**Kick-off: tracked fire vehicle with a container launcher**

Crews at burning ammunition stores and oil sites cannot work close by on foot. They need a tracked vehicle that throws containers of extinguishing powder or water from barrels. We will build 30 a year.

**Launcher**
- One load is 50 containers of 30 litres, up to 30 kg each (1.5 t).
- The certified containers are 178 mm in diameter and 1,220 mm long. Each shot recoils with 1.5 kN s and peaks at 150 kN.
- Ten go off together, five times per load. One shot of a salvo may fail.
- It covers 110° either side of dead ahead and fires from 10° below level to 20° above, turning at 8°/s and elevating at 2.5°/s. Firing abeam must not tip the vehicle.

**Crew**
- Two people drive, aim and fire from inside, and can get out wherever the launcher points.
- Protection equals 90 mm of armour steel ahead and 70 mm at the sides, vision openings excepted.
- A stop control at each seat halts engine and launcher. An open hatch bars aiming and firing.

**Vehicle**
- 45 km/h on the level, and a 40% slope.
- Side shocks of 2 g at the launcher.
- At least 380 mm clear under the floor.
- At most 40 t loaded, and 7.4 m long, 3.7 m wide and 3.3 m high with the launcher level and ahead.

**Given units**
The customer's depots overhaul medium tanks and supply these:
- V12 diesel, 427 kW at 2,000 rpm
- gearbox with steering units, and 6.7:1 final drives
- track, 580 mm wide, 137 mm pitch
- torsion bars, 51 by 1,995 mm
- ball race, 2,245 mm, with internal teeth of module 6
- 24 V electrics

**Making**
We are a special-vehicle builder with machining, welding, plate and sheet shops and paint. Regular suppliers forge, cast, mould rubber and plastics, extrude, cut gears, wind springs and build electronics.

---

**Fifty kicks in one block**

The recoil decides this vehicle. Ten shots on a rigid mount would peak at 10 × 150 kN = 1.5 MN, so the barrels must run back.

First I need their arrangement. A container of 178 mm wants a bore of 180. With 7 mm of wall the tube is 194 outside. The peak pressure is 150 kN over the bore's 25,400 mm², or 5.9 MPa, which gives 76 MPa of hoop stress. S355 tube is ample. At a pitch of 210 mm in height and 220 in width, five rows of ten make a frame 2,560 wide and 1,100 high. Ten rows of five would be narrower, but with the same room underneath the top would stand at 4.0 m, against the 3.3 m allowed.

What should recoil? If the whole block slid, it would need a cradle round it, and only 42 mm is free between each side and its support. So each row slides by itself inside the frame. Firing one complete row per salvo is the obvious sequence, but 15 kN s into an empty row of about 1.1 t is 102 kJ. Two shots from each of the five rows give each row 3 kN s, or 4.1 kJ. Two 36 kN hydraulic brakes and two springs could absorb 7.9 kJ in 90 mm at full force. Even if the brakes average half their peak, 4.7 kJ remains. At 20° of elevation the row's weight adds 0.3 kJ to the 4.1, so the brakes' true force curve must be worked in before release. The mount then sees 360 kN from the brakes and 109 kN from the springs, 469 kN in all.

Each row is a welded box beam, 220 deep and 204 high, with its ten seats reamed after welding. Two barrels per row guide it in dry wear bands, and the other eight pass the walls with 2 to 2.5 mm of clearance all round. The guide sleeves are 218 across on a 210 row pitch, so they are staggered from row to row. If one of an outer pair fails, the row yaws. I estimate 440 MPa in the guide barrels, still to be tested. That is beyond S355, so these ten tubes are 42CrMo4.

**From the trunnions into the hull**

The block hangs on trunnions 880 mm above the turntable's platform. A salvo lifts each end of the front girder with 469 × 0.88 / 0.66 / 2 = 313 kN. Each girder end lies midway between two M24 bolts of the race, so each takes 156 kN, below its 240 kN preload. Roof and platform are too large for our mill, so the race is levelled and bedded in 5 mm of epoxy on both faces.

A loaded block of about 8.3 t at 2 g puts 81 kN sideways on each support. Headed sleeves on the trunnions let both supports share it. The 40 mm plate alone would reach about 350 MPa. With three outside ribs the foot has 408 cm³ and sees about 175 MPa.

Firing abeam gives 15 kN s at 2.4 m, or 36 kN m s. Against roughly 150 t m² about the track's edge that is 4.3 kJ, which lifts the centre of mass by some 12 mm. Tipping over that edge, 1.61 m out, would take over 500 mm, even with the centre 2 m up. The vehicle rocks and settles.

**Turning and elevating**

The turning mass has about 10 t m². Reaching 10°/s in half a second takes 3.5 kN m, and muzzle weight on a 40% slope adds about 3.7. Two 750 W motors through 7 × 3.89 × 3.67 × 17.4 = 1,737 give 6.4 kN m rated and 13 at the peak. The hinged gearbox is pressed into mesh by a spring, which takes up the ring's errors.

These gears should not take the salvo. A toothed comb locks the turntable with 100 kN at 1,044 mm, or 104 kN m. The innermost pair lies 55 mm off centre and asks 26. An outer barrel that fails leaves 49.

The loaded rows are muzzle-heavy by about 200 kg m each, 10 kN m together. A self-locking worm motor with a toothed sector gives 6,000:1, 15 kN m rated and 3°/s. A hydraulic ram would need a pump and a rotary union, while 24 V already has to cross the ring.

**The carrier**

The hull is a welded box 2 m wide, with 100 mm plates ahead and 80 mm sides. At 30 a year, cut plate with prepared seams needs no large tooling. Steel ledges carry the roof where the 2,540 mm turntable overhangs the sides.

Ten wheels on 250 mm arms use the depot's torsion bars. Twisted by 14.2° at 504 N m per degree, each bar carries 30 kN at its wheel. The right wheels stand 105 mm ahead of the left, so that the bars pass each other. Wheel discs are sand-cast, 600 a year, with tyres vulcanised on. Each idler moves 70 mm on a screw-set slide, which takes up about one link.

In first gear the sprockets give 52 kN m together. At a radius of 286 mm that is 182 kN of pull. A 40% slope asks 146 kN of a 40 t vehicle, and rolling resistance at 5% another 18.

The crew sit ahead of the first torsion bars, 900 mm from cushion to hatch. With the launcher ahead, its barrels lie over both hatches, so there is a 460 mm escape opening in the floor between the seats.

**Wires, assembly and service**

Power and signals cross at the ring's centre through a slip ring. A cable loop long enough for the full elevation feeds the five rows. The safety chain is contacts in series, without relays. The stop buttons feed the engine's fuel solenoid, the hatch switches follow for the aiming contactor, and the arming key, lock switch and fire-zone cams for the firing contactor. Graded fuses keep an earth fault on the launcher from stopping the engine. With switches on the roof hatches alone, the launcher could turn and fire while the floor hatch is open. So the floor lid's edge holds in the plunger of a third switch, in series with those two. The lamps' leads run up the glacis and in through the roof, as three 24 mm holes would pierce the front armour.

The hull is welded first, then come suspension, power pack, final drives and tracks. The power pack is lined up, chocked and dowelled. Tanks and crew fittings go in through the 1,800 mm ring opening before the turntable closes it. The block is built row by row in a fixture and craned between its supports. Brakes and return springs come out forward with the rows in place. Containers slide in at the muzzles and cartridges at the breeches.

**Against the brief**

- Load, 50 containers and 1.5 t: met.
- Ten per salvo, five salvos: met by layout; recoil to be tested.
- One failed shot: the lock holds 49 of its 104 kN m; the yawing row is to be tested. Missed at the elevation gear: a failed shot in the top row leaves 47 kN × 0.42 m = 20 kN m on it, besides 10 of muzzle weight. Its self-locking worm must hold these 30 kN m, more than the drive's peak rating of 25. By this sum it fails, so a gear motor that holds them with a margin must replace it, and its pinion and sector must be worked out anew.
- Arc 110° each side: met, 130°. Speeds 8 and 2.5°/s: met, 10 and 3.
- Firing from −10 to +20°: met. The block moves from −15 to +25°, but below −10° the cams bar firing except within 5° of abeam, as the lowest jets would strike the vehicle.
- Firing abeam: met by calculation, to be tested.
- Driving, aiming and firing from inside: met. Exit at any launcher position: met, through the floor.
- Protection: missed at the exhaust's hole. An 80 mm hood must shield it, with its back pressure and weight still to be worked out. Elsewhere the plates are 100 and 80 mm, and their equivalence to armour steel is to be tested. So is that of the final drives, dampers and arm pivots, which fill the sides' other openings.
- Stop controls: met. Hatch interlock: met, at both roof hatches and the floor hatch.
- 45 km/h: met, 50 by the gearing. At 45 the engine, less a tenth, pulls 31 kN against some 20 of rolling resistance. A 40% slope: met, 164 of 182 kN.
- 2 g sideways: met at the supports by calculation, 175 MPa against a yield of 345; the complete mount is to be tested.
- Floor clearance 380 mm: met, 425 under the drain fittings. The loose tow shackles hang to about 320 at the nose. They need clips to hold them up, which the model lacks.
- Mass 40 t: the design mass is 36 t, but an estimate reaches 38, which leaves only 2 t. To show that the limit is kept, the masses must be summed with the hood and the stronger elevation gear. To be weighed.
- Size: met, at 6.66 m long, 3.34 m wide and 2.96 m high.

Three more margins are thin. The gearbox's mesh spring gives 3.9 kN against 3.7 at peak torque, which its tolerance can use up. A 2 mm disc in its pocket must add 0.7. Two failed outer shots on one side take 98 of the lock's 104 kN m, and a third would overload it; the brief asks for one. The guide barrels depend on the yaw estimate, which needs a full calculation.

These points are still open in the model that follows, and each holds up its release:
- the elevation drive's strength
- the gap in the armour at the exhaust
- the mesh spring's disc and the shackles' clips
- the sums for recoil, yaw and mass

design.py (build123d, millimetres) builds the pieces and their assembly, and ends with product, the parts list, where each made piece names the folder of its shop programs. Part 1 of 6:

FILE: design.py
"""Impulse a fire vehicle that throws powder or water from 50 barrels, on a T-62 hull.

The nose points to -x, the first left road wheel stands at x = 0, and the left side is -y."""

import math

from build123d import *


# ---------------------------------------------------------------- sizes

LEFT, RIGHT = -1, 1
SIDES = (LEFT, RIGHT)

# Hull
HALF, SIDE = 1000, 80  # half its width, and the side armour
INNER = HALF - SIDE
BELLY, FLOOR = 430, 20
ROOF_Z, ROOF = 1390, 30
EAVES = ROOF_Z - ROOF
BEVEL, ROOT_FACE, ROOF_STEP = 35, 4, 20  # the seams' preparation to ISO 9692-1; the roof stands back from the sides' faces for an outside fillet
ESCAPE_AT, ESCAPE_LID, ESCAPE_SCREW_R, ESCAPE_SEAL, ESCAPE_GROOVE = (-190, 70), (560, 15), 264, (480, 6), (8, 4.7)  # the escape hatch in the floor, between the seats
DRAINS, BILGE_PLUG, DRAIN_D, LIMBERS_Y = ((3400, 0), (4900, 0)), (2950, 0), 48, (-570, 200, 790)  # two valves under the power pack, a plug just ahead of the bulkhead, and notches in the beds
NOSE = (-1090, 750)
GLACIS, GLACIS_SLOPE, CHIN_SLOPE = 100, 32, 28
STERN_X, STERN = 5300, 45
BULKHEAD_X, BULKHEAD = 3150, 20
DECK, DECK_SPLIT = 15, 4250
DECK_BOLTS_X = ((3260, 3710, 4160), (4340, 4780, 5200))
RING_X, RING_OPENING, TURNTABLE_R, LEDGE = 1600, 900, 1270, 60
NOSE_BOLTS_Y = range(-825, 826, 150)
HATCH, HATCH_PIVOT, HATCH_R, HATCH_T, HATCH_SWING = (205, 660), (60, 340), 250, 25, 90
HATCH_WAY, COAMING, HATCH_SEAL, SQUEEZE, HATCH_RISE = 460, 15, 8, 0.3, 8
BULKHEAD_WAYS, BULKHEAD_WAY, AIR_INLET = ((0, 1250), (-700, 850), (100, 700), (-560, 720)), (300, 80), (3050, 380)
LAMPS_Y, LAMP_UP, LAMP_BOSS = (480, 720), 600, 45  # UP: along the glacis from the nose
HOOPS_Y, HOOP_UP, HOOP_SPAN, HOOP_HIGH, HOOP_ROD, HOOP_BEND, HOOP_FOOT = (360, 600, 840), 540, 300, 192, 16, 50, 40
LAMP_LEADS = (40, 200)  # in the roof, which leaves the glacis whole
SIDE_LAMPS_Y, SIDE_LAMP_UP, SPLASH_AT = (-480, 200), 790, (910, -200)
PERISCOPES_Y, PERISCOPE_UP, PERISCOPE = (-770, -530, 530, 770), 1060, (125, 150)
TOW_Y, TOW_LUG, TOW_EYE = 700, 40, 60
EXHAUST_Y, EXHAUST_Z, EXHAUST_D, EXHAUST_WALL, EXHAUST_LONG, EXHAUST_CUT = 849, 1245, 140, 5, 410, 35
LAGGING = 20  # keeps the manifolds' 600 C down to 130 C outside
PREHEATER_AT, FLUE_ALONG, FLUE_D = (3010, -560), -130, 60  # its flue leads out through the floor
SEAT_X, SEAT_Y, CUSHION, SEAT_LEAN = 50, 600, 60, 25  # where back and cushion meet, 900 under a shut hatch and ahead of the first torsion bars

# Shelves, mudguards, skirts and boxes
SHELF_Z, SHELF, SHELF_OUT, SHOULDER, SHELF_LIP, SHELF_FLANGE = 1160, 5, 1660, 70, 1010, 65
GUARD_X, GUARD_R, GUARD, GUARD_ARC, GUARD_TAIL = (-780, 4950), 460, 3, 80, 190
BEADS_Y, BEAD_HIGH, BEAD_R, BEAD_OFFSET = (-135, 0, 135), 10, 45, 65
SHELF_X = (GUARD_X[0] + GUARD_TAIL, GUARD_X[1] - GUARD_TAIL)
SHELF_BOLTS_X = range(-200, 4700, 600)
GUSSETS_X, GUSSET, SHELF_NOTCH = (-150, 800, 1500, 2565, 3550, 4125, 4700), (580, 120, 8), 12  # NOTCH: what is left of a shelf's flange where it passes one
SKIRT, SKIRT_Z = 3, (640, 1088)
SKIRT_SCREWS_X, SKIRT_SCREWS_Z, SKIRT_RAIL = range(-515, 4700, 650), 1045, (30, 8)
CHEEK_BOLTS = ((-760, 925), (-560, 1030))
BOX, BOX_T, BOX_Y, BOXES_X = (800, 290, 200), 2, 1435, (340, 2070, 3060)

# Running gear
GAUGE, WHEEL_R, AXLE_Z = 1320, 405, 455
WHEELS_X, STAGGER = (0, 920, 1840, 3035, 4230), 105  # the right wheels stand ahead, so that the torsion bars pass each other
LEADING = (0, 4)  # these stations' arms point forward and have dampers
ARM, ARM_T, ARM_R, ARM_Y, PIVOT_Z, BUMP = 250, 60, 75, 1035, 540, 160
PIVOT_D, ARM_SEAT, BRACKET_D, BRACKET_Y, BUSH_D, BUSH_FLANGE = 102, 100, 140, (830, 1030), 114, 4.7
ARM_EYE, PIVOT_HEX, PIVOT_PROUD, PLUG_D = 95, 110, 12, 68  # the hexagon takes 26 kN m at the bump stop, with 215 MPa on its flanks
NIPPLE_Y, GREASE_WAY, GREASE_GROOVE, PIN_BUSH, PIVOT_WASHER = 1015, (6, 4), (5, 1.5), (25, 28, 25), (91, 130, 5)
TORSION, TORSION_HEAD, TORSION_END, ANCHOR = 51, 90, 1075, (150, 165, 80)
INNER_HEAD, OUTER_HEAD = (48, 53.5, 57.5), (52, 58, 62)  # serrations: teeth, root, tip; the two counts set an arm in steps of 0.58 degrees
BAR_SETTING = (11, 7)  # the teeth by which a bar is turned down in its anchor, and the arm up on the bar: it hangs at 34 degrees, and the vehicle's weight twists it back
DAMPER_RISE, DAMPER_LEVER, LINK_T = 220, 140, 25  # a lever stays 60 under the wheels' tops, on which the slack track lies
HUB_Y, HUB_D, HUB_FLANGE, HUB_BOLT_R, CAP_SCREW_R, SPOKES = (1130, 1490), 205, 20, 125, 91, 5
INNER_BEARING, OUTER_BEARING = (100, 180, 34, 1150), (90, 160, 30, 1430)  # NJ 220 and NUP 218: bore, outside, width, place
RIM_R, RIM_Z, RIM, RIM_DRAFT, DISC_SEAT = 382, (15, 190), 14, 1.2, 20
IDLER, IDLER_R = (-830, 750), 255
SLIDE, SLIDE_T, IDLER_SEAT, TAKE_UP = (185, -110, 95), 100, 120, 35  # half its length, its lower and upper edge; TAKE_UP: each way, together one track link
SLIDE_BOLTS, JACK_LUG, JACK_SCREW = ((-120, -15), (-120, -80), (120, 60), (120, -75)), (160, 95, 60), 160
ARM_HOLDS, SLIDE_HOLDS = ((95, 0), (175, 0)), ((-120, -47), (120, -8))  # for the screws that hold them on the mill
SEAT_R, WEB, SPOKE = 153, 12, (28, 18)
WHEEL_CASTING = dict(rim_r=RIM_R, rim_top=RIM_Z[1], dish=75, windows=(222, 105), rib_top=(150, 125))
IDLER_CASTING = dict(rim_r=IDLER_R, rim_top=160, dish=35, windows=(197, 56), rib_top=(110, 90))
SPROCKET, SPROCKET_TEETH, SPROCKET_T, SPROCKET_SPAN, SPROCKET_BOLT_R = (4865, 790), 13, 40, 430, 100
SPROCKET_SERRATION, SPROCKET_WASHER = (40, 110, 120), (101, 150, 12)
TRACK_PITCH, TRACK_WIDTH, TRACK_LINKS, TRACK_EYE, TRACK_SHOE = 137, 580, 98, 20, 30

# Power pack
CRANK, CLUTCH, MAIN_SHAFT = (3690, 740), (4370, 1030), (4740, 790)
BEDS_X, BED_Z, BED, BED_BOLTS_Y, PACK_FOOT, CHOCK = (3250, 4130, 5060), 640, 40, (-600, -150, 150, 400, 810), 30, 10
BED_DOWEL, CHOCK_LONG = 45, 135  # a dowel stands so far to the right of each bolt
ENGINE_Y, TRANSFER_Y, GEARBOX_HALF, FINAL_R, FINAL_BOLT_R = 600, 640, 330, 200, 230
TRANSFER_GEARS = (217, 184, 153)  # radii: in, idler, out
FIRST_GEAR, FINAL_RATIO, FAN_RATIO, FAN_AT, FAN_COUPLING = 6.0, 6.7, 0.85, (-70, 1010), 4945
CARDAN_FLANGE, CARDAN_SCREW_R, FAN_DRIVE_FLANGE, IMPELLER_HUB = (90, 8), 37.25, 14, 130  # the flanges are ISO 7646, size 90
FAN_DEEP, FAN_MOUTH, OUTLET_SLOTS, OUTLET_SLOT = 150, 1440, 24, 50  # 0.18 m2: the 5.7 m3/s that take away 300 kW leave at 32 m/s
OIL_TANK_AT, OIL_TANK, OIL_NECK = (4245, -560), (325, 435, 420), (-40, 160)
TANK, TANK_T, TANK_END, TANK_AT, TANK_LEG, TANK_NECK, FILLER_X = (1500, 450, 510), 3, 5, (1810, 675), 170, 680, 2950
TANK_BRACE, BAFFLES_X = (260, 80), (-250, 250)  # a brace's length and its lap on the tank's wall
PORT, PORT_BOSS, PORT_WAY, VENT_X = 22, (40, 15), 24, 600  # M22 x 1.5 ports to DIN 3852: cock and drain at a tank's floor, vent in its top

# Traverse
TRAVERSE, TRAVERSE_RANGE = -70, 130
PLATFORM_Z, PLATFORM, EAR = 1530, 30, (390, 1465)
DRUM, DRUM_R, DRUM_Z, DRUM_ARC = 6, 1256, 1398, 179.96
RACE_R, RACE_OUTSIDE, RACE_HIGH = 1122.5, 1215, 90  # the 2245 ball race
RACE_BOLT_R, RACE_BOLTS, RACE_THREADS, RACE_TAPPED = (1088, 1175), 44, (20, 24), 48  # inner and outer ring; a girder crosses midway between two bolts
GROUT, RACE_ACCESS = 5, 50  # roof and platform are too large for the mill, so the race is levelled and bedded in epoxy
POUR_D, POUR_GAPS, JACK_GAPS, DAM = 25, range(2, RACE_BOLTS, 4), (5, 17, 27, 39), (6, 7)  # the gaps between the bolts in which the upper bed is poured and levelled; the foam dams' section
LOCK_R, LOCK, LOCK_STROKE, LOCK_TOOTH, LOCK_SPIGOT = 970, (116, 240, 100), 21, 19, 80  # TOOTH: the ring's gap that it faces
RING_GEAR, SECOND_STAGE, FIRST_STAGE = (6, 348, 20), (4, 66, 18), (3, 70, 18)  # module, wheel, pinion
CASE, CASE_FLOOR, CASE_LID, CASE_EAR = 100, 30, 30, 235
EAR_SEAT, EAR_FACE = 25, 42  # the base's ears are spot-faced to this height over its underside, 0.25 under the pins' heads
OUTPUT_BEARING, IDLER_BEARING = (50, 90, 20), (35, 72, 17)  # NUP 210 and 6207 locate the shafts in the base; NU 210 and NU 207 let them float in the lid
BEARING_FLOAT = 1.3  # each way: the wall's plate is bought to EN 10029 class D, and is off by no more
LOW_WHEEL_Z, HIGH_WHEEL_Z, RING_PINION_Z = (32, 58), (64, 96), (-110, -46)  # the output shaft ends 14 over the roof
MESH_SPRING = dict(wire=9, outer=45, active_coils=4, free_length=81, fitted_length=70)  # 3.9 kN, against 3.7 kN from the teeth at the peak torque
HOOD, HOOD_T, HOOD_AT = (240, 560, 160), 3, (795, -580)
CABLE_WAYS, CABLE_WAY = ((560, 560), (722, -344), (480, -700)), 70
GIRDER_X, GIRDER, GIRDER_HIGH, GIRDER_WAY, GIRDER_WAY_D = 330, 100, 105, (230, 40), 50

# Elevation
ELEVATION, ELEVATION_RANGE = 9, (-15, 25)
TRUNNION_Z, TRUNNION_D, TRUNNION_FLANGE, TRUNNION_BOLT_R = 2410, 80, 125, 95
JOURNAL, JOURNAL_HEAD, JOURNAL_FLOOR, JOURNAL_SCREW_R = 120, (150, 10), 24, 22  # the sleeve on each trunnion
BOSS_D, BOSS_BORE, BOSS_SEAL, BOSS_BUSH = (200, 220), 132, 170, 17
SUPPORT_Y, SUPPORT, SUPPORT_FOOT, SUPPORT_HEAD, SUPPORT_TOP = 1322, 40, (-380, 380), (-260, 165), 2490
RIB, RIB_DEPTH, MIDDLE_RIB = 30, (95, 45), 740
SECTOR_GEAR, SECTOR_Y, SECTOR, SECTOR_GAPS, SECTOR_BOLTS_X = (6, 250, 20), 300, 70, range(-15, 23), (-150, -20, 110, 240)
PINION_HEX, SHIM, ELEVATION_DOWELS = 46, 2, ((-180, 0), (240, 0))
SECTOR_SHIM, MOTOR_FOOT, MOTOR_WAY, MOTOR_X = 5, (470, 210, 20), (350, 190), 30  # the gear motor's foot, the platform's opening under it, and their middle

# Barrel block
FRAME_X, FRAME_HALF, FRAME_HIGH, CHEEK = (-380, 600), 1280, 550, 20
LID, TRAY, FRONT_WALL, REAR_WALL, REAR_WALL_X, REAR_FRAME = 8, 12, 25, 25, 170, 20
ROWS, ROW_PITCH, COLUMN_PITCH, COLUMN_GAP, BANKS = 5, 210, 220, 110, (6, 4)
BARREL_D, BARREL_WALL, MUZZLE_X = 194, 7, -1420
GUIDE_COLUMNS, GUIDE_D, GUIDE_T, WEAR_BAND, WIPER = ((1, 8), (2, 7)), 218, 30, (195, 205, 20), (194, 202, 7)  # two barrels guide a row, staggered from row to row
GUIDE_EAR_R, GUIDE_EAR, GUIDE_SCREW_WAY, GUIDE_DOWEL = 125, 22, 16, 20  # a sleeve shifts 2 each way on its screws until it is dowelled
BARREL_WAYS = (199, 198)  # in the front and the rear wall: the other eight run clear, and back the guides up if the row yaws
BEAM_X, BEAM, BEAM_HIGH, BEAM_PLATE, BEAM_WEB, BEAM_BOX = 265, 220, 204, 25, 6, 2280
RECOIL, RECOIL_END, BRAKE_FORCE = 90, 95, 360_000  # the working stroke, the brakes' own stop, and the ten brakes together in N
BREECH_FLANGE, BREECH_D, BREECH_END, CAP_Z, CAP_FLATS, PLUG_END = 30, 102, 385, (340, 460), 115, 495
BAY_Y, SPRING_UP, BRAKE_DOWN, ROD_D, BRAKE_FLANGE, BRAKE_SCREW_Y = 1203, 50, 52, 50, 20, 42
RETURN_SPRING = dict(wire=16, outer=100, active_coils=17, free_length=505, fitted_length=430)  # a pair holds a row out with 9.9 kN; at 25 degrees it takes 8 on the dry wear bands
BRAKE_D, BRAKE_BORE_END, SPRING_STEEL = 60, 200, 81_500  # the last is the shear modulus in MPa
ROD_THREAD = 105  # the nut is on before the spring is touched, and draws it up from its free length
CONTAINER, CONTAINER_BASE, CARTRIDGE_NOSE = 1220, 30, 24  # 30 litres

# Interlock board
BOARD, BOARD_HOLES, BOARD_HOLE, PANEL, PANEL_T = (160, 100, 2.4), (148, 88), 4.3, (340, 380), 5
SUPPLY_TERMINAL, ENGINE_TERMINAL, AIMING_TERMINAL, FIRING_TERMINAL, ARMED_TERMINAL = [(27 * k - 55, 43) for k in range(5)]
CHAIN_TERMINALS = [(18 * k - 58, -43) for k in range(7)]
ESCAPE_TERMINAL = (-68, -15)

# Metric coarse threads: pitch, clearance hole, hexagon across flats, head, nut
METRIC = {4: (0.7, 4.5, 7, 2.8, 3.2), 8: (1.25, 9, 13, 5.3, 6.8), 10: (1.5, 11, 16, 6.4, 8.4), 12: (1.75, 13.5, 18, 7.5, 10.8),
          16: (2, 17.5, 24, 10, 14.8), 20: (2.5, 22, 30, 12.5, 18), 24: (3, 26, 36, 15, 21.5)}
FINE = {PORT: 1.5, DRAIN_D: 2}  # the pitch of ports and drains
LARGE_WASHER = (25, 72, 5)  # ISO 7093, M24
LOCK_NUTS = {40: (1.5, 58, 9), 90: (2, 120, 16), 100: (2, 130, 18)}  # DIN 981: pitch, outside, width
KEYS = {24: (8, 7, 4), 45: (14, 9, 5.5), 55: (16, 10, 6)}  # DIN 6885: width, height, depth in the shaft
TIGHT, RING_FIT, FOOT = 0.05, 0.02, 10  # the interference of a press fit and of a bearing's ground seats; the mounting lugs of bought units
BUSH_PLAY, HEX_PLAY = 0.15, 0.1  # a bush's bore over size, as it closes in when pressed; a hexagon shaft under size

# ---------------------------------------------------------------- places worked out from the sizes

UP = (Align.CENTER, Align.CENTER, Align.MIN)
FLIP = Rot(180, 0, 0)
ALONG_X, ALONG_Y = Rot(0, 90, 0), Rot(-90, 0, 0)  # turn a piece's z to x or to y


def sin(degrees):
    return math.sin(math.radians(degrees))


def cos(degrees):
    return math.cos(math.radians(degrees))


def tan(degrees):
    return math.tan(math.radians(degrees))


def polar(radius, angle, centre=(0, 0)):
    return centre[0] + radius * cos(angle), centre[1] + radius * sin(angle)


def bearing_to(start, end):
    return math.degrees(math.atan2(end[1] - start[1], end[0] - start[0]))


def circle(radius, count, start=0, centre=(0, 0)):
    return [polar(radius, start + 360 * k / count, centre) for k in range(count)]


def grid(xs, ys):
    return [(x, y) for x in xs for y in ys]


def pair(offset):
    return -offset, offset


def spots(points, z=0):
    return [Pos(x, y, z) for x, y in points]


def outward(side, x, y, z, angle=0):
    """A place y from the centre line on that side. Its z points outward, and its x rises by angle from dead astern."""
    return Location(Plane((x, side * y, z), x_dir=(cos(angle), 0, sin(angle)), z_dir=(0, side, 0)))


def inward(side, x, z):
    """A place on the inner face of a hull side, z pointing into the hull and y up."""
    return Location(Plane((x, side * INNER, z), x_dir=(side, 0, 0), z_dir=(0, -side, 0)))


def across(x, y=0, z=0, way=1):
    """A place on a plate that stands across the vehicle, z pointing astern (or ahead) and y up."""
    return Location(Plane((x, y, z), x_dir=(0, way, 0), z_dir=(way, 0, 0)))


def lengthwise(y):
    """The place of a plate that is drawn in side view, and reaches from y toward the left."""
    return Location(Plane.XZ.offset(-y))


def pitch_radius(stage, which):
    return stage[0] * stage[which] / 2


def meshing(phase, teeth, mate_teeth, toward):
    """The turn of a gear's mate that lies in the direction toward, so that their teeth meet the gaps."""
    return toward + 180 - (phase - toward) * teeth / mate_teeth + 180 / mate_teeth


GLACIS_LONG = (ROOF_Z - NOSE[1]) / sin(GLACIS_SLOPE)
BROW = polar(GLACIS_LONG, GLACIS_SLOPE, NOSE)
CHIN = polar(GLACIS, GLACIS_SLOPE - 90, NOSE)
CHIN_LONG = (CHIN[1] - BELLY) / sin(CHIN_SLOPE)
KEEL = polar(CHIN_LONG, -CHIN_SLOPE, CHIN)
ROOF_X = BROW[0] + ROOF * tan(GLACIS_SLOPE)
FLOOR_Z = BELLY + FLOOR
ON_GLACIS = Pos(NOSE[0], 0, NOSE[1]) * Rot(0, -GLACIS_SLOPE, 0)
ON_CHIN = Pos(CHIN[0], 0, CHIN[1]) * Rot(0, CHIN_SLOPE, 0)
NOSE_BOLTS = [Pos(0, y, -GLACIS / 2) * Rot(0, -90, 0) for y in NOSE_BOLTS_Y]
ESCAPE_SCREWS = circle(ESCAPE_SCREW_R, 4, 45)
ON_HATCHES = [Pos(HATCH_PIVOT[0], side * HATCH_PIVOT[1], ROOF_Z) * Rot(0, 0, side * bearing_to(HATCH_PIVOT, HATCH)) for side in SIDES]
GUARD_Z, GUARD_HALF = SHELF_Z - GUARD_R, (SHELF_OUT - HALF) / 2

ARM_DROOP = math.degrees(math.asin((PIVOT_Z - AXLE_Z) / ARM))
ARM_RISE = math.degrees(math.asin((AXLE_Z + BUMP - PIVOT_Z) / ARM))
BAR_TURN = BAR_SETTING[0] * 360 / INNER_HEAD[0]
BAR_TWIST = BAR_TURN - BAR_SETTING[1] * 360 / OUTER_HEAD[0] - ARM_DROOP  # 14.2 degrees at 504 N m each: 30 kN on every wheel
JACK_X = IDLER[0] + SLIDE[0] + TAKE_UP + 5
HUB_BOLTS, CAP_SCREWS = circle(HUB_BOLT_R, SPOKES, 180), circle(CAP_SCREW_R, SPOKES)
SPROCKET_R = TRACK_PITCH / 2 / sin(180 / SPROCKET_TEETH)
SPROCKET_BOLTS, FINAL_BOLTS = circle(SPROCKET_BOLT_R, 8, 22.5), circle(FINAL_BOLT_R, 8, 22.5)
FINAL_DOWELS = grid([0], pair(FINAL_BOLT_R))
BED_BOLTS = [*grid(BEDS_X[:2], BED_BOLTS_Y[:1] + BED_BOLTS_Y[3:]), *grid(BEDS_X[1:], BED_BOLTS_Y[1:3])]
SPROCKET_Y = GAUGE - SPROCKET_SPAN / 2 - SPROCKET_T
HUB_SEAT = (SPROCKET_Y - HALF, SPROCKET_Y - HALF + SPROCKET_SPAN + 2 * SPROCKET_T)
FILLERS, PORT_Z = grid([FILLER_X], pair(TANK_AT[1])), TANK_LEG + TANK_T + 2 + PORT_WAY / 2
CARDAN_SCREWS, CARDAN_END = circle(CARDAN_SCREW_R, 4, 45), STERN_X - STERN - FAN_COUPLING - FAN_DRIVE_FLANGE
TRANSFER_SLOPE = bearing_to(CRANK, CLUTCH)
TRANSFER_IDLER = polar(TRANSFER_GEARS[0] + TRANSFER_GEARS[1] + 0.5, TRANSFER_SLOPE, CRANK)


class Station:
    """One road wheel's place: its axle, its arm's pivot, and the way that the arm points."""

    def __init__(self, side, number):
        self.side, self.damped = side, number in LEADING
        self.name = f"{'left' if side == LEFT else 'right'} {number + 1}"
        self.way = -1 if self.damped else 1
        self.x = WHEELS_X[number] - STAGGER * (side == RIGHT)
        self.pivot = self.x - self.way * ARM * cos(ARM_DROOP)
        self.angle = bearing_to((self.pivot, PIVOT_Z), (self.x, AXLE_Z))
        self.hand = -side * self.way  # the way that the load twists its torsion bar
        self.bar = outward(side, self.pivot, -INNER, PIVOT_Z, 90 - self.way * (90 + BAR_TURN))

    def on_arm(self, y, along=0, rise=0):
        return outward(self.side, self.pivot, y, PIVOT_Z + rise, self.angle) * Pos(along, 0, 0)


STATIONS = [Station(side, number) for side in SIDES for number in range(len(WHEELS_X))]
DAMPED = [s for s in STATIONS if s.damped]

TURRET = Pos(RING_X, 0, 0) * Rot(0, 0, TRAVERSE)
ON_PLATFORM = TURRET * Pos(0, 0, PLATFORM_Z)
BLOCK = TURRET * Pos(0, 0, TRUNNION_Z) * Rot(0, ELEVATION, 0)
RACE_HOLES = [circle(radius, RACE_BOLTS, 180 / RACE_BOLTS) for radius in RACE_BOLT_R]
RACE_TOP = PLATFORM_Z - PLATFORM - ROOF_Z - 2 * GROUT
POUR_HOLES, JACK_HOLES = ([polar(RACE_BOLT_R[1], 360 * gap / RACE_BOLTS) for gap in gaps] for gaps in (POUR_GAPS, JACK_GAPS))
DAMS_R = (RACE_R + 0.5, RACE_OUTSIDE - DAM[0])
ACCESS_HOLES = circle(RACE_BOLT_R[0], 2, 45)
LOCK_AT = Rot(0, 0, LOCK_TOOTH * 360 / RING_GEAR[1] - TRAVERSE) * Pos(LOCK_R, 0, 0)
LOCK_BOLTS = grid(pair(35), pair(90))
OUTPUT_X = pitch_radius(RING_GEAR, 1) - pitch_radius(RING_GEAR, 2)
CASE_AT = ON_PLATFORM * Pos(OUTPUT_X, 0, 0)
LAYSHAFT = (-pitch_radius(SECOND_STAGE, 1) - pitch_radius(SECOND_STAGE, 2), 0)
MOTORS = [(LAYSHAFT[0], y) for y in pair(pitch_radius(FIRST_STAGE, 1) + pitch_radius(FIRST_STAGE, 2))]
LID_SCREWS = [*grid([125], pair(92)), *grid([-50], pair(165)), *grid([-255], pair(110)), (-294, 0)]
CASE_PINS, CASE_DOWELS = grid([0], pair(CASE_EAR)), [(157, 0), (-85, 160)]
CASE_SEATS = [((0, 0), OUTPUT_BEARING), (LAYSHAFT, IDLER_BEARING)]
CASE_ROOMS = [((0, 0), pitch_radius(SECOND_STAGE, 1) + 8), (LAYSHAFT, pitch_radius(FIRST_STAGE, 1) + 7), *[(centre, 38) for centre in MOTORS]]
HOOD_POSTS = grid([0], pair(HOOD[1] / 2 - 25))
SPRING_SEAT_X, SPRING_Y, SPRING_POCKET, SPRING_Z = -40, -CASE_EAR - 18, 25, 30
RIBS_X = (SUPPORT_FOOT[0] + RIB / 2 + 1, 0, SUPPORT_FOOT[1] - RIB / 2 - 1)  # front, middle and rear; the outer two follow the support's edges
RIB_SLOPES = (bearing_to((SUPPORT_FOOT[0], PLATFORM_Z), (SUPPORT_HEAD[0], SUPPORT_TOP - 110)), 90, bearing_to((SUPPORT_FOOT[1], PLATFORM_Z), (SUPPORT_HEAD[1], SUPPORT_TOP)))
SECTOR_BACK = FRAME_HIGH + SECTOR_SHIM
JOURNAL_SCREWS, JOURNAL_LONG = circle(JOURNAL_SCREW_R, 3, 90), SUPPORT_Y - SHIM - FRAME_HALF + CHEEK
BOSS_RECESS, BOSS_LONG = JOURNAL_HEAD[1] + 5, JOURNAL_LONG - 5  # each leaves a bush's flange 0.3 of play
BOSS_NIPPLE = (BOSS_RECESS + BOSS_LONG) / 2
ELEVATION_Z = TRUNNION_Z - pitch_radius(SECTOR_GEAR, 1) - pitch_radius(SECTOR_GEAR, 2)

ROWS_Z = [ROW_PITCH * (k - (ROWS - 1) / 2) for k in range(ROWS)]
FIRST_COLUMN = -((sum(BANKS) - 1) * COLUMN_PITCH + COLUMN_GAP) / 2
COLUMNS_Y = [FIRST_COLUMN + k * COLUMN_PITCH + COLUMN_GAP * (k >= BANKS[0]) for k in range(sum(BANKS))]
POST_Y, RAIL_Z = (COLUMNS_Y[BANKS[0] - 1] + COLUMNS_Y[BANKS[0]]) / 2, (ROWS_Z[2] + ROWS_Z[3]) / 2
FRAME_INNER, FRAME_Z = FRAME_HALF - CHEEK, (TRAY - FRAME_HIGH, FRAME_HIGH - LID)
FRAME_SCREWS = grid(pair(FRAME_HALF - CHEEK / 2), range(-500, 501, 250))
RODS, BRAKES = grid(pair(BAY_Y), [SPRING_UP]), grid(pair(BAY_Y), [-BRAKE_DOWN])
BRAKE_SCREWS = [(y + dy, z) for y, z in BRAKES for dy in pair(BRAKE_SCREW_Y)]
GUIDES = [(COLUMNS_Y[column], z) for k, z in enumerate(ROWS_Z) for column in GUIDE_COLUMNS[k % 2]]
GUIDE_SCREWS, GUIDE_DOWELS = circle(GUIDE_EAR_R, 2, 45), circle(GUIDE_EAR_R, 2, 135)
GUIDING = [column in GUIDE_COLUMNS[row % 2] for row in range(ROWS) for column in range(len(COLUMNS_Y))]
SPRING_RATE = SPRING_STEEL * RETURN_SPRING["wire"] ** 4 / 8 / (RETURN_SPRING["outer"] - RETURN_SPRING["wire"]) ** 3 / RETURN_SPRING["active_coils"]
RECOIL_FORCE = round(BRAKE_FORCE + len(RODS) * ROWS * SPRING_RATE * (RETURN_SPRING["free_length"] - RETURN_SPRING["fitted_length"] + RECOIL), -3)  # 469 kN
BRAKE_REACH = BEAM_X - FRAME_X[0]
SPRING_X = REAR_WALL_X - RETURN_SPRING["fitted_length"]
ROD_COLLAR = BEAM_X - REAR_WALL_X - REAR_WALL
BORE = BARREL_D - 2 * BARREL_WALL
BREECH_FACE = -BREECH_FLANGE - 25
PANEL_AT = inward(RIGHT, 820, 960)
BOARD_AT = Pos(-60, 70, PANEL_T)
BOARD_POSTS = grid(pair(BOARD_HOLES[0] / 2), pair(BOARD_HOLES[1] / 2))

PIVOT_NUT_Z, PLUG_Z = BRACKET_Y[0] - BUSH_FLANGE - 0.3 - PIVOT_WASHER[2] - ARM_Y, TORSION_END + 1 - ARM_Y
AXLE_NUT_Z, SPRING_SEAT_Z = OUTER_BEARING[3] + OUTER_BEARING[2] - ARM_Y, SPRING_X - BEAM_X - 12
PINION_KEY, OUTPUT_KEY, LAY_KEY = (RING_PINION_Z[0] + 8, RING_PINION_Z[1] - 6), (HIGH_WHEEL_Z[0] + 2, HIGH_WHEEL_Z[1] - 2), (LOW_WHEEL_Z[0], LOW_WHEEL_Z[1] - 4)

# The threads that the lathe cuts: size, pitch, from, to, and whether outside
PIVOT_THREADS = [(90, 2, PIVOT_NUT_Z - 22, PIVOT_NUT_Z, True), (PLUG_D, 2, PLUG_Z, ARM_T + PIVOT_PROUD, False)]
AXLE_THREADS = [(90, 2, AXLE_NUT_Z + 4, AXLE_NUT_Z + 20, True)]
HOOD_POST_THREADS = [(8, 1.25, -18, -3, True)]
OUTPUT_THREADS = [(40, 1.5, RING_PINION_Z[0] - 16, RING_PINION_Z[0] - 3, True)]
BREECH_THREADS, CAP_THREADS = [(100, 2, BEAM, BEAM + 24, True), (90, 4, CAP_Z[0], BREECH_END, True)], [(90, 4, CAP_Z[0], BREECH_END, False)]
ROD_THREADS = [(24, 3, SPRING_SEAT_Z - ROD_THREAD, SPRING_SEAT_Z - 2, True), (24, 3, BEAM_PLATE - 6, BEAM_PLATE + 25, True)]

# Where the plates lie that carry tapped holes
HOSTS = {
    "Left side": lengthwise(-INNER), "Right side": lengthwise(HALF), "Floor": Pos(0, 0, BELLY), "Roof": Pos(0, 0, EAVES),
    "Glacis": ON_GLACIS * Pos(0, 0, -GLACIS), "Chin plate": ON_CHIN, "Bulkhead": across(BULKHEAD_X), "Stern": across(STERN_X - STERN), "Radiator deck": Pos(0, 0, EAVES),
    "Platform": ON_PLATFORM * Pos(0, 0, -PLATFORM), "Front wall": BLOCK * across(FRAME_X[0]), "Block tray": BLOCK * Pos(0, 0, -FRAME_HIGH),
    "Switch panel": PANEL_AT, "Ring post": Pos(RING_X, 0, FLOOR_Z), "Traverse base": CASE_AT, "Beam back": BLOCK * across(BEAM_X + BEAM - BEAM_PLATE, 0, ROWS_Z[0]),
}
POST_HIGH, POST_T = 850, 8

# What is bolted on by its lugs: the plate that carries it, its places, its holes, their thread, and the lugs' thickness
MOUNTS = {
    "Seat": ("Floor", [Pos(SEAT_X - 200, y, FLOOR_Z) for y in pair(SEAT_Y)], grid(pair(70), pair(230)), 12, FOOT),
    "Steering lever": ("Floor", [Pos(-390, y - SEAT_Y, FLOOR_Z) for y in pair(260)], grid(pair(90), [0]), 12, FOOT),
    "Gear lever": ("Floor", [Pos(-150, -250, FLOOR_Z)], grid(pair(90), [0]), 12, FOOT),
    "Escape switch": ("Floor", [Pos(*ESCAPE_AT, FLOOR_Z) * Rot(0, 0, 30) * Pos(ESCAPE_LID[0] / 2 + 20, 0, 0)], grid([0], pair(28)), 8, FOOT),
    "Pedal box": ("Chin plate", [ON_CHIN * Pos(330, -SEAT_Y, GLACIS)], grid([0], pair(230)), 12, FOOT),
    "Battery": ("Floor", spots(grid((1060, 2180), pair(130)), FLOOR_Z), grid(pair(310), [0]), 12, FOOT),
    "Preheater": ("Floor", [Pos(*PREHEATER_AT, FLOOR_Z)], grid([0], pair(230)), 12, FOOT),
    "Oil tank": ("Floor", [Pos(*OIL_TANK_AT, FLOOR_Z)], grid([0], pair(245)), 12, FOOT),
    "Tank end": ("Floor", [Pos(TANK_AT[0], y, FLOOR_Z) * Rot(0, 0, a) * Pos(TANK[0] / 2, 0, 0) for y in pair(TANK_AT[1]) for a in (0, 180)], grid([35], pair(150)), 12, TANK_END),
    "Ring post": ("Floor", [HOSTS["Ring post"]], grid([185], pair(50)), 12, POST_T),
    "Slip ring body": ("Ring post", [HOSTS["Ring post"] * Pos(0, 0, POST_HIGH)], grid(pair(60), pair(60)), 8, FOOT),
    "Instrument panel": ("Left side", [inward(LEFT, -110, 1000)], grid(pair(140), [0]), 8, FOOT),
    "Console": ("Right side", [inward(RIGHT, -180, 960)], grid(pair(130), pair(100)), 8, FOOT),
    "Switch panel": ("Right side", [PANEL_AT], grid(pair(PANEL[0] / 2 - 15), pair(PANEL[1] / 2 - 15)), 8, PANEL_T),
    "Contactor": ("Switch panel", [PANEL_AT * Pos(-70, -70, PANEL_T)], grid(pair(50), [0]), 4, 8),
    "Firing contactor": ("Switch panel", [PANEL_AT * Pos(0, -150, PANEL_T)], grid(pair(38), [0]), 4, 8),
    "Master switch": ("Switch panel", [PANEL_AT * Pos(80, -70, PANEL_T)], grid(pair(50), [0]), 4, 8),
    "Fuse box": ("Switch panel", [PANEL_AT * Pos(95, 70, PANEL_T)], grid(pair(42), [0]), 4, 8),
    "Air cleaner": ("Right side", [inward(RIGHT, 3500, 1180)], grid(pair(270), [0]), 12, FOOT),
    "Filter unit": ("Bulkhead", [across(BULKHEAD_X, 520, 950, -1)], grid(pair(250), pair(150)), 12, FOOT),
    "Air bottle": ("Bulkhead", [across(BULKHEAD_X, -150, z, -1) for z in (800, 1050)], grid([0], pair(95)), 12, FOOT),
    "Fan": ("Stern", [across(STERN_X - STERN, *FAN_AT, -1)], grid(pair(360), [0]), 12, FOOT),
    "Tail lamp": ("Stern", [across(STERN_X, y, 1250) for y in pair(780)], grid(pair(55), [0]), 8, FOOT),
    "Radiator": ("Radiator deck", [Pos(4720, -290, EAVES) * FLIP], grid(pair(340), pair(450)), 12, FOOT),
    "Oil cooler": ("Radiator deck", [Pos(4720, 610, EAVES) * FLIP], grid(pair(340), pair(150)), 12, FOOT),
    "Header tank": ("Radiator deck", [Pos(4305, -50, EAVES) * FLIP], grid([0], pair(320)), 12, FOOT),
    "Damper": ("Sides", [inward(s.side, s.pivot, PIVOT_Z + DAMPER_RISE) for s in DAMPED], circle(115, 4, 45), 12, FOOT),
    "Periscope": ("Glacis", [ON_GLACIS * Pos(PERISCOPE_UP, y, 0) for y in PERISCOPES_Y], grid([0], pair(100)), 8, FOOT),
    "Side lamp": ("Glacis", [ON_GLACIS * Pos(SIDE_LAMP_UP, y, 0) * Rot(0, 0, 90) for y in SIDE_LAMPS_Y], grid(pair(55), [0]), 8, FOOT),
    "Hatch pivot": ("Roof", [place * Rot(0, 0, -HATCH_SWING * (side == LEFT)) for side, place in zip(SIDES, ON_HATCHES)], grid(pair(55), [0]), 8, FOOT),
    "Fuel filler": ("Roof", spots(FILLERS, ROOF_Z), grid(pair(75), [0]), 8, FOOT),
    "Air inlet": ("Roof", spots([AIR_INLET], ROOF_Z), grid(pair(75), [0]), 8, FOOT),
    "Elevation gear motor": ("Platform", [ON_PLATFORM * Pos(0, SECTOR_Y + 150, 0)], [(x, y) for x, _ in ELEVATION_DOWELS for y in pair(70)], 16, SHIM + MOTOR_FOOT[2]),
    "Motor controller": ("Platform", [ON_PLATFORM * Pos(780, y, 0) for y in (410, 570)], grid(pair(125), [0]), 8, FOOT),
    "Lock controller": ("Platform", [ON_PLATFORM * Pos(150, 760, 0)], grid([0], pair(70)), 8, FOOT),
    "Selector": ("Platform", [ON_PLATFORM * Pos(*HOOD_AT) * Pos(0, 45)], grid([0], pair(170)), 8, FOOT),
    "Junction box": ("Platform", [ON_PLATFORM * across(EAR[0], 85 - EAR[1], -PLATFORM / 2)], grid(pair(58), [0]), 8, FOOT),
    "Spring block": ("Platform", [CASE_AT * Pos(SPRING_SEAT_X + SPRING_POCKET - MESH_SPRING["fitted_length"], SPRING_Y, 0)], grid((-42, -67), [0]), 8, 60),
    "Traverse motor": ("Traverse base", [CASE_AT * Pos(x, y, 0) * FLIP for x, y in MOTORS], circle(62, 4, 45), 8, FOOT),
    "Camera": ("Block tray", [BLOCK * Pos(FRAME_X[0] + 80, 0, -FRAME_HIGH) * FLIP], grid([0], pair(55)), 8, FOOT),
    "Tilt sensor": ("Front wall", [BLOCK * across(FRAME_X[0], POST_Y, -380, -1)], grid([0], pair(55)), 8, FOOT),
    "Row harness": ("Beam back", [BLOCK * across(BEAM_X + BEAM, 0, z - 84) for z in ROWS_Z], grid(pair(COLUMNS_Y[-1] - COLUMN_PITCH / 2), [0]), 8, FOOT),
}
SCREW_LONG = {4: 12, 8: 20, 12: 25, 16: 45}


# ---------------------------------------------------------------- features that many pieces share

def stepped(steps, start, edge, inside=False):
    """Half the outline of steps (diameter, end) along z. Each corner that looks toward an end gets a lead-in chamfer."""
    sign, points = -1 if inside else 1, []
    sizes = [sign * d for d, _ in steps]
    for k, (d, end) in enumerate(steps):
        for z, way, before in ((steps[k - 1][1] if k else start, 1, sizes[:k]), (end, -1, sizes[k + 1:])):
            lead = min(edge, (sizes[k] - max(before, default=-1e6)) / 4) if d else 0
            corner = [(d / 2 - sign * lead, z), (d / 2, z + way * lead)][::way]
            points += corner if lead > 0.2 else [(d / 2, z)]
    return points


def turned(outside, bore=None, start=0, edge=1.0):
    """Revolves a stepped outside and a stepped bore about z."""
    inner = stepped(bore or [(0, outside[-1][1])], start, edge, inside=True)
    with BuildSketch(Plane.XZ) as half:
        Polygon(*stepped(outside, start, edge), *inner[::-1], align=None)
    revolve(half.sketch, Axis.Z)


def drill(diameter, points, z=0, depth=None):
    with Locations(*spots(points, z)):
        Hole(diameter / 2, depth)


def clear(thread, points):
    drill(METRIC[thread][1], points)


def tap(thread, depth, places):
    """Blind tapped holes, with the tap drill's run-out and point."""
    pitch = METRIC[thread][0]
    core, bottom = (thread - pitch) / 2, -depth - 2 * pitch
    with BuildPart(mode=Mode.PRIVATE) as hole:
        with BuildSketch(Plane.XZ):
            Polygon((0, 0), (thread / 2, 0), (thread / 2, -depth), (core, -depth), (core, bottom), (0, bottom - core / tan(59)), align=None)
        revolve(axis=Axis.Z)
    with Locations(*places):
        add(hole.part, mode=Mode.SUBTRACT)


def blind(diameter, depth, places):
    """Blind dowel holes, with the drill's point."""
    with BuildPart(mode=Mode.PRIVATE) as hole:
        with BuildSketch(Plane.XZ):
            Polygon((0, 0), (diameter / 2, 0), (diameter / 2, -depth), (0, -depth - diameter / 2 / tan(59)), align=None)
        revolve(axis=Axis.Z)
    with Locations(*places):
        add(hole.part, mode=Mode.SUBTRACT)


def tap_mounts(host, thickness, top=None):
    """The tapped holes for all that is bolted to this plate: through a thin plate, blind in a thick one or an edge."""
    for carrier, places, holes, thread, _ in MOUNTS.values():
        if carrier != host and not (carrier == "Sides" and host.endswith(" side")):
            continue
        mouths = [HOSTS[host].inverse() * place * spot for place in places for spot in spots(holes)]
        mouths = [m for m in mouths if -0.01 < m.position.Z < (top or thickness) + 0.01 and (host != "Beam back" or abs(m.position.Y) < BEAM_HIGH / 2)]
        if thickness > 30 or 0.01 < mouths[0].position.Z < thickness - 0.01:
            tap(thread, 2 * thread + 2, mouths)
        else:
            with Locations(*mouths):
                Hole(thread / 2, thickness + 1)


def lugs(name, size, radius=8):
    """The mounting plate of a bought unit, with its holes."""
    _, _, holes, thread, thickness = MOUNTS[name]
    with BuildSketch() as foot:
        RectangleRounded(*size, radius)
        with Locations(*holes):
            Circle(METRIC[thread][1] / 2, mode=Mode.SUBTRACT)
    extrude(foot.sketch, amount=thickness)


def block(size, at=(0, 0, 0), radius=0, mode=Mode.ADD):
    """A box with rounded upright edges, standing on at."""
    with BuildSketch(Plane.XY.offset(at[2])) as plan:
        with Locations(at[:2]):
            RectangleRounded(*size[:2], radius) if radius else Rectangle(*size[:2])
    extrude(plan.sketch, amount=size[2], mode=mode)


def drum(diameter, length, at=Pos(), mode=Mode.ADD):
    with Locations(at):
        Cylinder(diameter / 2, length, align=UP, mode=mode)


def folded(plane, thickness, points, radii):
    """The section of a folded sheet whose mid line runs through points; radii are the bends' inside."""
    ways = [bearing_to(a, b) for a, b in zip(points, points[1:])]
    turns = [(b - a + 180) % 360 - 180 for a, b in zip(ways[:1] + ways, ways + ways[-1:])]
    edge = {s: [polar(thickness / 2 / cos(turn / 2), way + turn / 2 + 90 * s, p) for p, way, turn in zip(points, ways[:1] + ways, turns)] for s in (1, -1)}
    with BuildSketch() as section:
        Polygon(*edge[1], *edge[-1][::-1], align=None)
        for k, radius in enumerate(radii, 1):
            for s in (1, -1):
                fillet(section.vertices().sort_by_distance((*edge[s][k], 0))[0], radius + thickness * (s * turns[k] < 0))
    return plane * section.sketch


def tray(size, thickness):
    """An open box folded from one blank, its floor on z = 0."""
    for plane, wide, long in ((Plane.XZ, size[0], size[1]), (Plane.YZ, size[1], size[0])):
        half, low = (wide - thickness) / 2, thickness / 2
        section = folded(plane, thickness, [(-half, size[2]), (-half, low), (half, low), (half, size[2])], [thickness] * 2)
        extrude(section, amount=long / 2 - 2 * thickness - 1, both=True)


def tooth_gap(module, teeth):
    """The gap that a hob leaves between two 20 degree involute teeth, centred on x."""
    pitch, corner, deep = module * teeth / 2, 0.2 * module, 1.05 * module
    half = math.pi * module / 4 + backlash(module) / 2
    flat = half - 1.25 * module * tan(20) - corner * tan(35)
    flank = []
    for normal in (90, 65, 45, 32, 25):
        beside, radius = deep / tan(normal) + corner * cos(normal), pitch - deep - corner * sin(normal)
        flank.append((math.hypot(radius, beside), math.degrees((flat - deep / tan(normal)) / pitch + math.atan2(beside, radius))))
    for share in (-0.45, 0, 0.5, 1.1):
        radius = pitch + share * module
        pressure = math.acos(pitch * cos(20) / radius)
        flank.append((radius, math.degrees(half / pitch + math.tan(pressure) - pressure - tan(20)) + 20))
    upper, lower = [polar(r, a) for r, a in flank], [polar(r, -a) for r, a in flank]
    with BuildSketch() as gap:
        with BuildLine():
            ThreePointArc(lower[0], (flank[0][0], 0), upper[0])
            Spline(*upper)
            Polyline(upper[-1], (pitch + 2 * module, 0), lower[-1])
            Spline(*lower)
        make_face()
    return gap.sketch


def backlash(module):
    return 0.08 * module


def cut_teeth(module, teeth, start, end, gaps=None):
    with BuildPart(mode=Mode.PRIVATE) as gap:
        extrude(tooth_gap(module, teeth), amount=end - start, dir=(0, 0, 1))
    with Locations(*[Pos(0, 0, start) * Rot(0, 0, 360 * k / teeth) for k in gaps or range(teeth)]):
        add(gap.part, mode=Mode.SUBTRACT)


def groove(wide, reach, start, end):
    """Broached along a bore, on its x side."""
    block((reach, wide, end - start), (reach / 2, 0, start), mode=Mode.SUBTRACT)


def keyway(shaft, start, end):
    wide, high, sunk = KEYS[shaft]
    groove(wide, shaft / 2 + high - sunk + 0.3, start, end)


def serration_outline(teeth, root, tip, turn=0):
    """Its first tooth lies on x, unless it is turned."""
    return [polar((root if k % 2 else tip) / 2, turn + 180 * k / teeth) for k in range(2 * teeth)]


def serration(sizes, start, end, mode=Mode.ADD, turn=0):
    with BuildSketch(Plane.XY.offset(start)) as section:
        Polygon(*serration_outline(*sizes, turn), align=None)
    extrude(section.sketch, amount=end - start, mode=mode)


def serrated_bore(sizes):
    """The hole that a serration is broached in; it leaves the hub's teeth a land."""
    return sizes[1] + 0.5


def key(shaft, start, end, mode=Mode.ADD, play=0):
    """A parallel key on the x side of a shaft, or its seat."""
    wide, high, sunk = KEYS[shaft]
    with BuildSketch(Plane.YZ.offset(shaft / 2 - sunk)) as outline:
        with Locations((0, (start + end) / 2)):
            SlotOverall(end - start - play, wide - play, rotation=90)
    extrude(outline.sketch, amount=high, mode=mode)


def hexagon(flats, start, end, mode=Mode.ADD):
    with BuildSketch(Plane.XY.offset(start)) as section:
        RegularPolygon(flats / 2, 6, major_radius=False)
    extrude(section.sketch, amount=end - start, mode=mode)


# ---------------------------------------------------------------- hull
# All 42CrMo4, here and below, is bought hardened and tempered.
# The seams are welded through. Where plates meet at a slant, their square edges make the vee; the other edges are bevelled. The weld that fills them is left out

def seam_bevels(name):
    """A plate's bevels as (edge, with the metal on its left; the root face's edge; 1 for the upper face, -1 for the lower). The floor has a single vee outside, the others a K."""
    thickness, start, end = {"Glacis": (GLACIS, 0, GLACIS_LONG), "Chin plate": (GLACIS, 0, CHIN_LONG), "Floor": (FLOOR, KEEL[0], STERN_X - STERN), "Stern": (STERN, BELLY, EAVES)}[name]
    corners = [(start - 10, -INNER), (end + 10, -INNER), (end + 10, INNER), (start - 10, INNER)]
    corners = [(-y, x) for x, y in corners] if name == "Stern" else corners
    edges = [corners[:2], corners[2:]]
    if name == "Floor":
        return [(edge, FLOOR - ROOT_FACE, -1) for edge in (*edges, grid([end], pair(INNER + 10)))]
    return [(edge, (thickness + way * ROOT_FACE) / 2, way) for edge in edges for way in (1, -1)]


def bevel(edges, angle=BEVEL):
    for (start, end), z, way in edges:
        heading = bearing_to(start, end)
        with BuildSketch(Plane((*start, z), x_dir=polar(1, heading + 90), z_dir=polar(1, heading))) as wedge:
            Polygon(*[(0, 0), (GLACIS * tan(angle), way * GLACIS), (0, way * GLACIS)][::way], align=None)
        extrude(wedge.sketch, amount=math.dist(start, end), mode=Mode.SUBTRACT)


def hull_side(side):
    name = "Left side" if side == LEFT else "Right side"
    local = HOSTS[name].inverse()
    with BuildPart() as plate:
        with BuildSketch():
            Polygon(NOSE, CHIN, KEEL, (STERN_X, BELLY), (STERN_X, EAVES), (ROOF_X, EAVES), BROW, align=None)
            with Locations(*[(s.pivot, PIVOT_Z) for s in STATIONS if s.side == side]):
                Circle(BRACKET_D / 2 + 1, mode=Mode.SUBTRACT)
            if side == LEFT:
                with Locations((CRANK[0], EXHAUST_Z)):
                    Circle(EXHAUST_D / 2 + 0.1, mode=Mode.SUBTRACT)
            with Locations(*[(s.pivot, PIVOT_Z + DAMPER_RISE) for s in DAMPED if s.side == side]):
                Circle(62, mode=Mode.SUBTRACT)
            with Locations(SPROCKET):
                Circle(FINAL_R + 1, mode=Mode.SUBTRACT)
        extrude(amount=SIDE)
        tap(20, 45, [local * outward(side, SPROCKET[0], HALF, SPROCKET[1]) * spot for spot in spots(FINAL_BOLTS)])
        drill(16, [(SPROCKET[0] + x, SPROCKET[1] + z) for x, z in FINAL_DOWELS])
        tap(24, 44, [local * outward(side, IDLER[0] + x, HALF, IDLER[1] + z) for x, z in SLIDE_BOLTS])
        tap(12, 28, [local * outward(side, x, HALF, z) for x, z in (*grid(SHELF_BOLTS_X, [SHELF_Z + 40]), *CHEEK_BOLTS)])
        tap(16, 32, [local * Pos(x, side * (HALF - SIDE / 2), EAVES) for deck in DECK_BOLTS_X for x in deck])
        tap_mounts(name, SIDE)
    return plate.part


def make_left_side():
    return hull_side(LEFT)


def make_right_side():
    return hull_side(RIGHT)


def make_glacis():
    with BuildPart() as plate:
        with BuildSketch():
            Rectangle(GLACIS_LONG, 2 * INNER, align=(Align.MIN, Align.CENTER))
            with Locations(*grid([PERISCOPE_UP], PERISCOPES_Y)):
                RectangleRounded(*PERISCOPE, 20, mode=Mode.SUBTRACT)
        extrude(amount=GLACIS)
        tap(20, 40, [Pos(0, 0, GLACIS) * place for place in NOSE_BOLTS])
        tap_mounts("Glacis", GLACIS)
        bevel(seam_bevels("Glacis"))
    return plate.part


def make_chin_plate():
    start = GLACIS / tan(GLACIS_SLOPE + CHIN_SLOPE)
    with BuildPart() as plate:
        with BuildSketch():
            with Locations((start, 0)):
                Rectangle(CHIN_LONG - start, 2 * INNER, align=(Align.MIN, Align.CENTER))
        extrude(amount=GLACIS)
        tap_mounts("Chin plate", GLACIS)
        bevel(seam_bevels("Chin plate"))
    return plate.part


def make_floor():
    start = KEEL[0] + FLOOR * tan(CHIN_SLOPE)
    with BuildPart() as plate:
        with BuildSketch():
            with Locations((start, 0)):
                Rectangle(STERN_X - STERN - start, 2 * INNER, align=(Align.MIN, Align.CENTER))
            with Locations((PREHEATER_AT[0], PREHEATER_AT[1] + FLUE_ALONG)):
                Circle(FLUE_D / 2 + 5, mode=Mode.SUBTRACT)
            with Locations(ESCAPE_AT):
                Circle(HATCH_WAY / 2, mode=Mode.SUBTRACT)
        extrude(amount=FLOOR)
        drill(12, [(ESCAPE_AT[0] + x, ESCAPE_AT[1] + y) for x, y in ESCAPE_SCREWS])
        drill(DRAIN_D, [*DRAINS, BILGE_PLUG])
        tap_mounts("Floor", FLOOR)
        bevel(seam_bevels("Floor"))
    return plate.part

def make_stern():
    with BuildPart() as plate:
        with BuildSketch():
            with Locations((0, BELLY)):
                Rectangle(2 * INNER, EAVES - BELLY, align=(Align.CENTER, Align.MIN))
        extrude(amount=STERN)
        drill(14, [(place.position.Y, place.position.Z) for place in MOUNTS["Tail lamp"][1]])
        tap_mounts("Stern", STERN)
        bevel(seam_bevels("Stern"))
    return plate.part


def make_bulkhead():
    with BuildPart() as plate:
        with BuildSketch():
            with Locations((0, FLOOR_Z)):
                Rectangle(2 * INNER, EAVES - FLOOR_Z, align=(Align.CENTER, Align.MIN))
            with Locations(*BULKHEAD_WAYS):  # for cables, hoses and control cables
                SlotOverall(*BULKHEAD_WAY, mode=Mode.SUBTRACT)
        extrude(amount=BULKHEAD)
        tap_mounts("Bulkhead", BULKHEAD)
    return plate.part


def make_roof():
    with BuildPart() as plate:
        with BuildSketch():
            with Locations((ROOF_X, 0)):
                Rectangle(BULKHEAD_X + BULKHEAD - ROOF_X, 2 * (HALF - ROOF_STEP), align=(Align.MIN, Align.CENTER))
            with Locations((RING_X, 0)):
                Circle(TURNTABLE_R)
                Circle(RING_OPENING, mode=Mode.SUBTRACT)
            with Locations(*grid(HATCH[:1], pair(HATCH[1]))):
                Circle(HATCH_WAY / 2, mode=Mode.SUBTRACT)
            with Locations(*grid(HATCH_PIVOT[:1], pair(HATCH_PIVOT[1])), *FILLERS, AIR_INLET):
                Circle(36, mode=Mode.SUBTRACT)
        extrude(amount=ROOF)
        drill(RACE_THREADS[0], [(RING_X + x, y) for x, y in RACE_HOLES[0]])
        drill(24, [LAMP_LEADS])  # the lamps' leads
        tap_mounts("Roof", ROOF)
    return plate.part


def make_ring_ledge():
    """Carries the roof where the ring overhangs the hull's side."""
    with BuildPart() as plate:
        with BuildSketch():
            Circle(TURNTABLE_R)
            with Locations((0, HALF)):
                Rectangle(1480, HALF, align=(Align.CENTER, Align.MIN), mode=Mode.INTERSECT)
        extrude(amount=LEDGE)
    return plate.part


def deck(number, start, end, grilles, neck):
    with BuildPart() as plate:
        with BuildSketch():
            with Locations(((start + end) / 2, 0)):
                RectangleRounded(end - start - 4, 2 * HALF, 10)
            for centre, long, count in grilles:
                with Locations(centre):
                    with GridLocations(60, 1, count, 1):
                        SlotOverall(long, 36, rotation=90, mode=Mode.SUBTRACT)
            if number:  # the outlet over the fan's mouth
                with Locations((STERN_X - STERN - FAN_DEEP / 2, FAN_AT[0])):
                    with GridLocations(1, FAN_MOUTH / OUTLET_SLOTS, 1, OUTLET_SLOTS):
                        RectangleRounded(FAN_DEEP, OUTLET_SLOT, 8, mode=Mode.SUBTRACT)
            with Locations(neck):  # a tank's filler
                Circle(30, mode=Mode.SUBTRACT)
        extrude(amount=DECK)
        clear(16, grid(DECK_BOLTS_X[number], pair(HALF - SIDE / 2)))
        if number:
            tap_mounts("Radiator deck", DECK)
    return plate.part


def make_engine_deck():
    return deck(0, BULKHEAD_X + BULKHEAD, DECK_SPLIT, [((3500, 760), 220, 8)], (OIL_TANK_AT[0] + OIL_NECK[0], OIL_TANK_AT[1] + OIL_NECK[1]))


def make_radiator_deck():
    return deck(1, DECK_SPLIT, STERN_X, [((4720, y), 500, 10) for y in (-590, 0, 610)], tuple(MOUNTS["Header tank"][1][0].position)[:2])


def make_engine_bed():
    high = BED_Z - CHOCK - FLOOR_Z
    with BuildPart() as bed:
        with BuildSketch():
            Rectangle(2 * INNER, high, align=(Align.CENTER, Align.MIN))
            with Locations(*grid((-760, -380, 0, 600), [high / 2 - 10])):
                SlotOverall(200, 80, mode=Mode.SUBTRACT)
            with Locations(*grid(LIMBERS_Y, [0])):  # bilge water runs through to the drains
                RectangleRounded(80, 40, 10, mode=Mode.SUBTRACT)
        extrude(amount=BED)
        tap(20, 40, [Pos(y, high, BED / 2) * ALONG_Y for y in BED_BOLTS_Y])
        blind(16, 34, [Pos(y + BED_DOWEL, high, BED / 2) * ALONG_Y for y in BED_BOLTS_Y])
    return bed.part


def make_chock():
    """Lies under a foot of the power pack; its thickness is fitted once the pack has been jacked into line with the final drives."""
    with BuildPart() as pad:
        block((BED, CHOCK_LONG, CHOCK), (0, BED_DOWEL / 2, 0))
        clear(20, [(0, 0)])
        clear(16, [(0, BED_DOWEL)])
    return pad.part


def make_splash_board():
    with BuildPart() as board:
        Box(10, 1000, 80, align=UP)
    return board.part


def make_lamp_boss():
    """Stands upright on the glacis; its origin is the middle of the slanted foot."""
    with BuildPart() as boss:
        drum(50, 2 * LAMP_BOSS, Pos(0, 0, -LAMP_BOSS))
        split(bisect_by=Plane.XY.rotated((0, -GLACIS_SLOPE, 0)), keep=Keep.TOP)
        tap(16, 24, [Pos(0, 0, LAMP_BOSS)])
    return boss.part


def make_lamp_hoop():
    toe = HOOP_BEND + HOOP_FOOT
    with BuildPart() as hoop:
        with BuildLine(Plane.XZ):
            FilletPolyline((toe, 0), (0, 0), (0, HOOP_HIGH), (HOOP_SPAN, HOOP_HIGH), (HOOP_SPAN, 0), (HOOP_SPAN - toe, 0), radius=HOOP_BEND)
        with BuildSketch(Plane.YZ.offset(toe)):
            Circle(HOOP_ROD / 2)
        sweep()
    return hoop.part


def make_guard_rod():
    """Ties the lamps' hoops together, and stiffens the tip of a mudguard."""
    with BuildPart() as rod:
        Cylinder(HOOP_ROD / 2, 2 * (GUARD_HALF - SHOULDER))
    return rod.part


def make_tow_lug():
    with BuildPart() as lug:
        with BuildSketch():
            with BuildLine():
                Polyline(polar(65, 30, (0, 75)), (110, 0), (-110, 0), polar(65, 150, (0, 75)))
                RadiusArc(polar(65, 150, (0, 75)), polar(65, 30, (0, 75)), 65)
            make_face()
            with Locations((0, 75)):
                Circle(TOW_EYE / 2, mode=Mode.SUBTRACT)
        extrude(amount=TOW_LUG)
    return lug.part


def make_hatch_coaming():
    with BuildPart() as ring:
        with BuildSketch():
            Circle(HATCH_R)
            Circle(HATCH_WAY / 2, mode=Mode.SUBTRACT)
        extrude(amount=COAMING)
    return ring.part
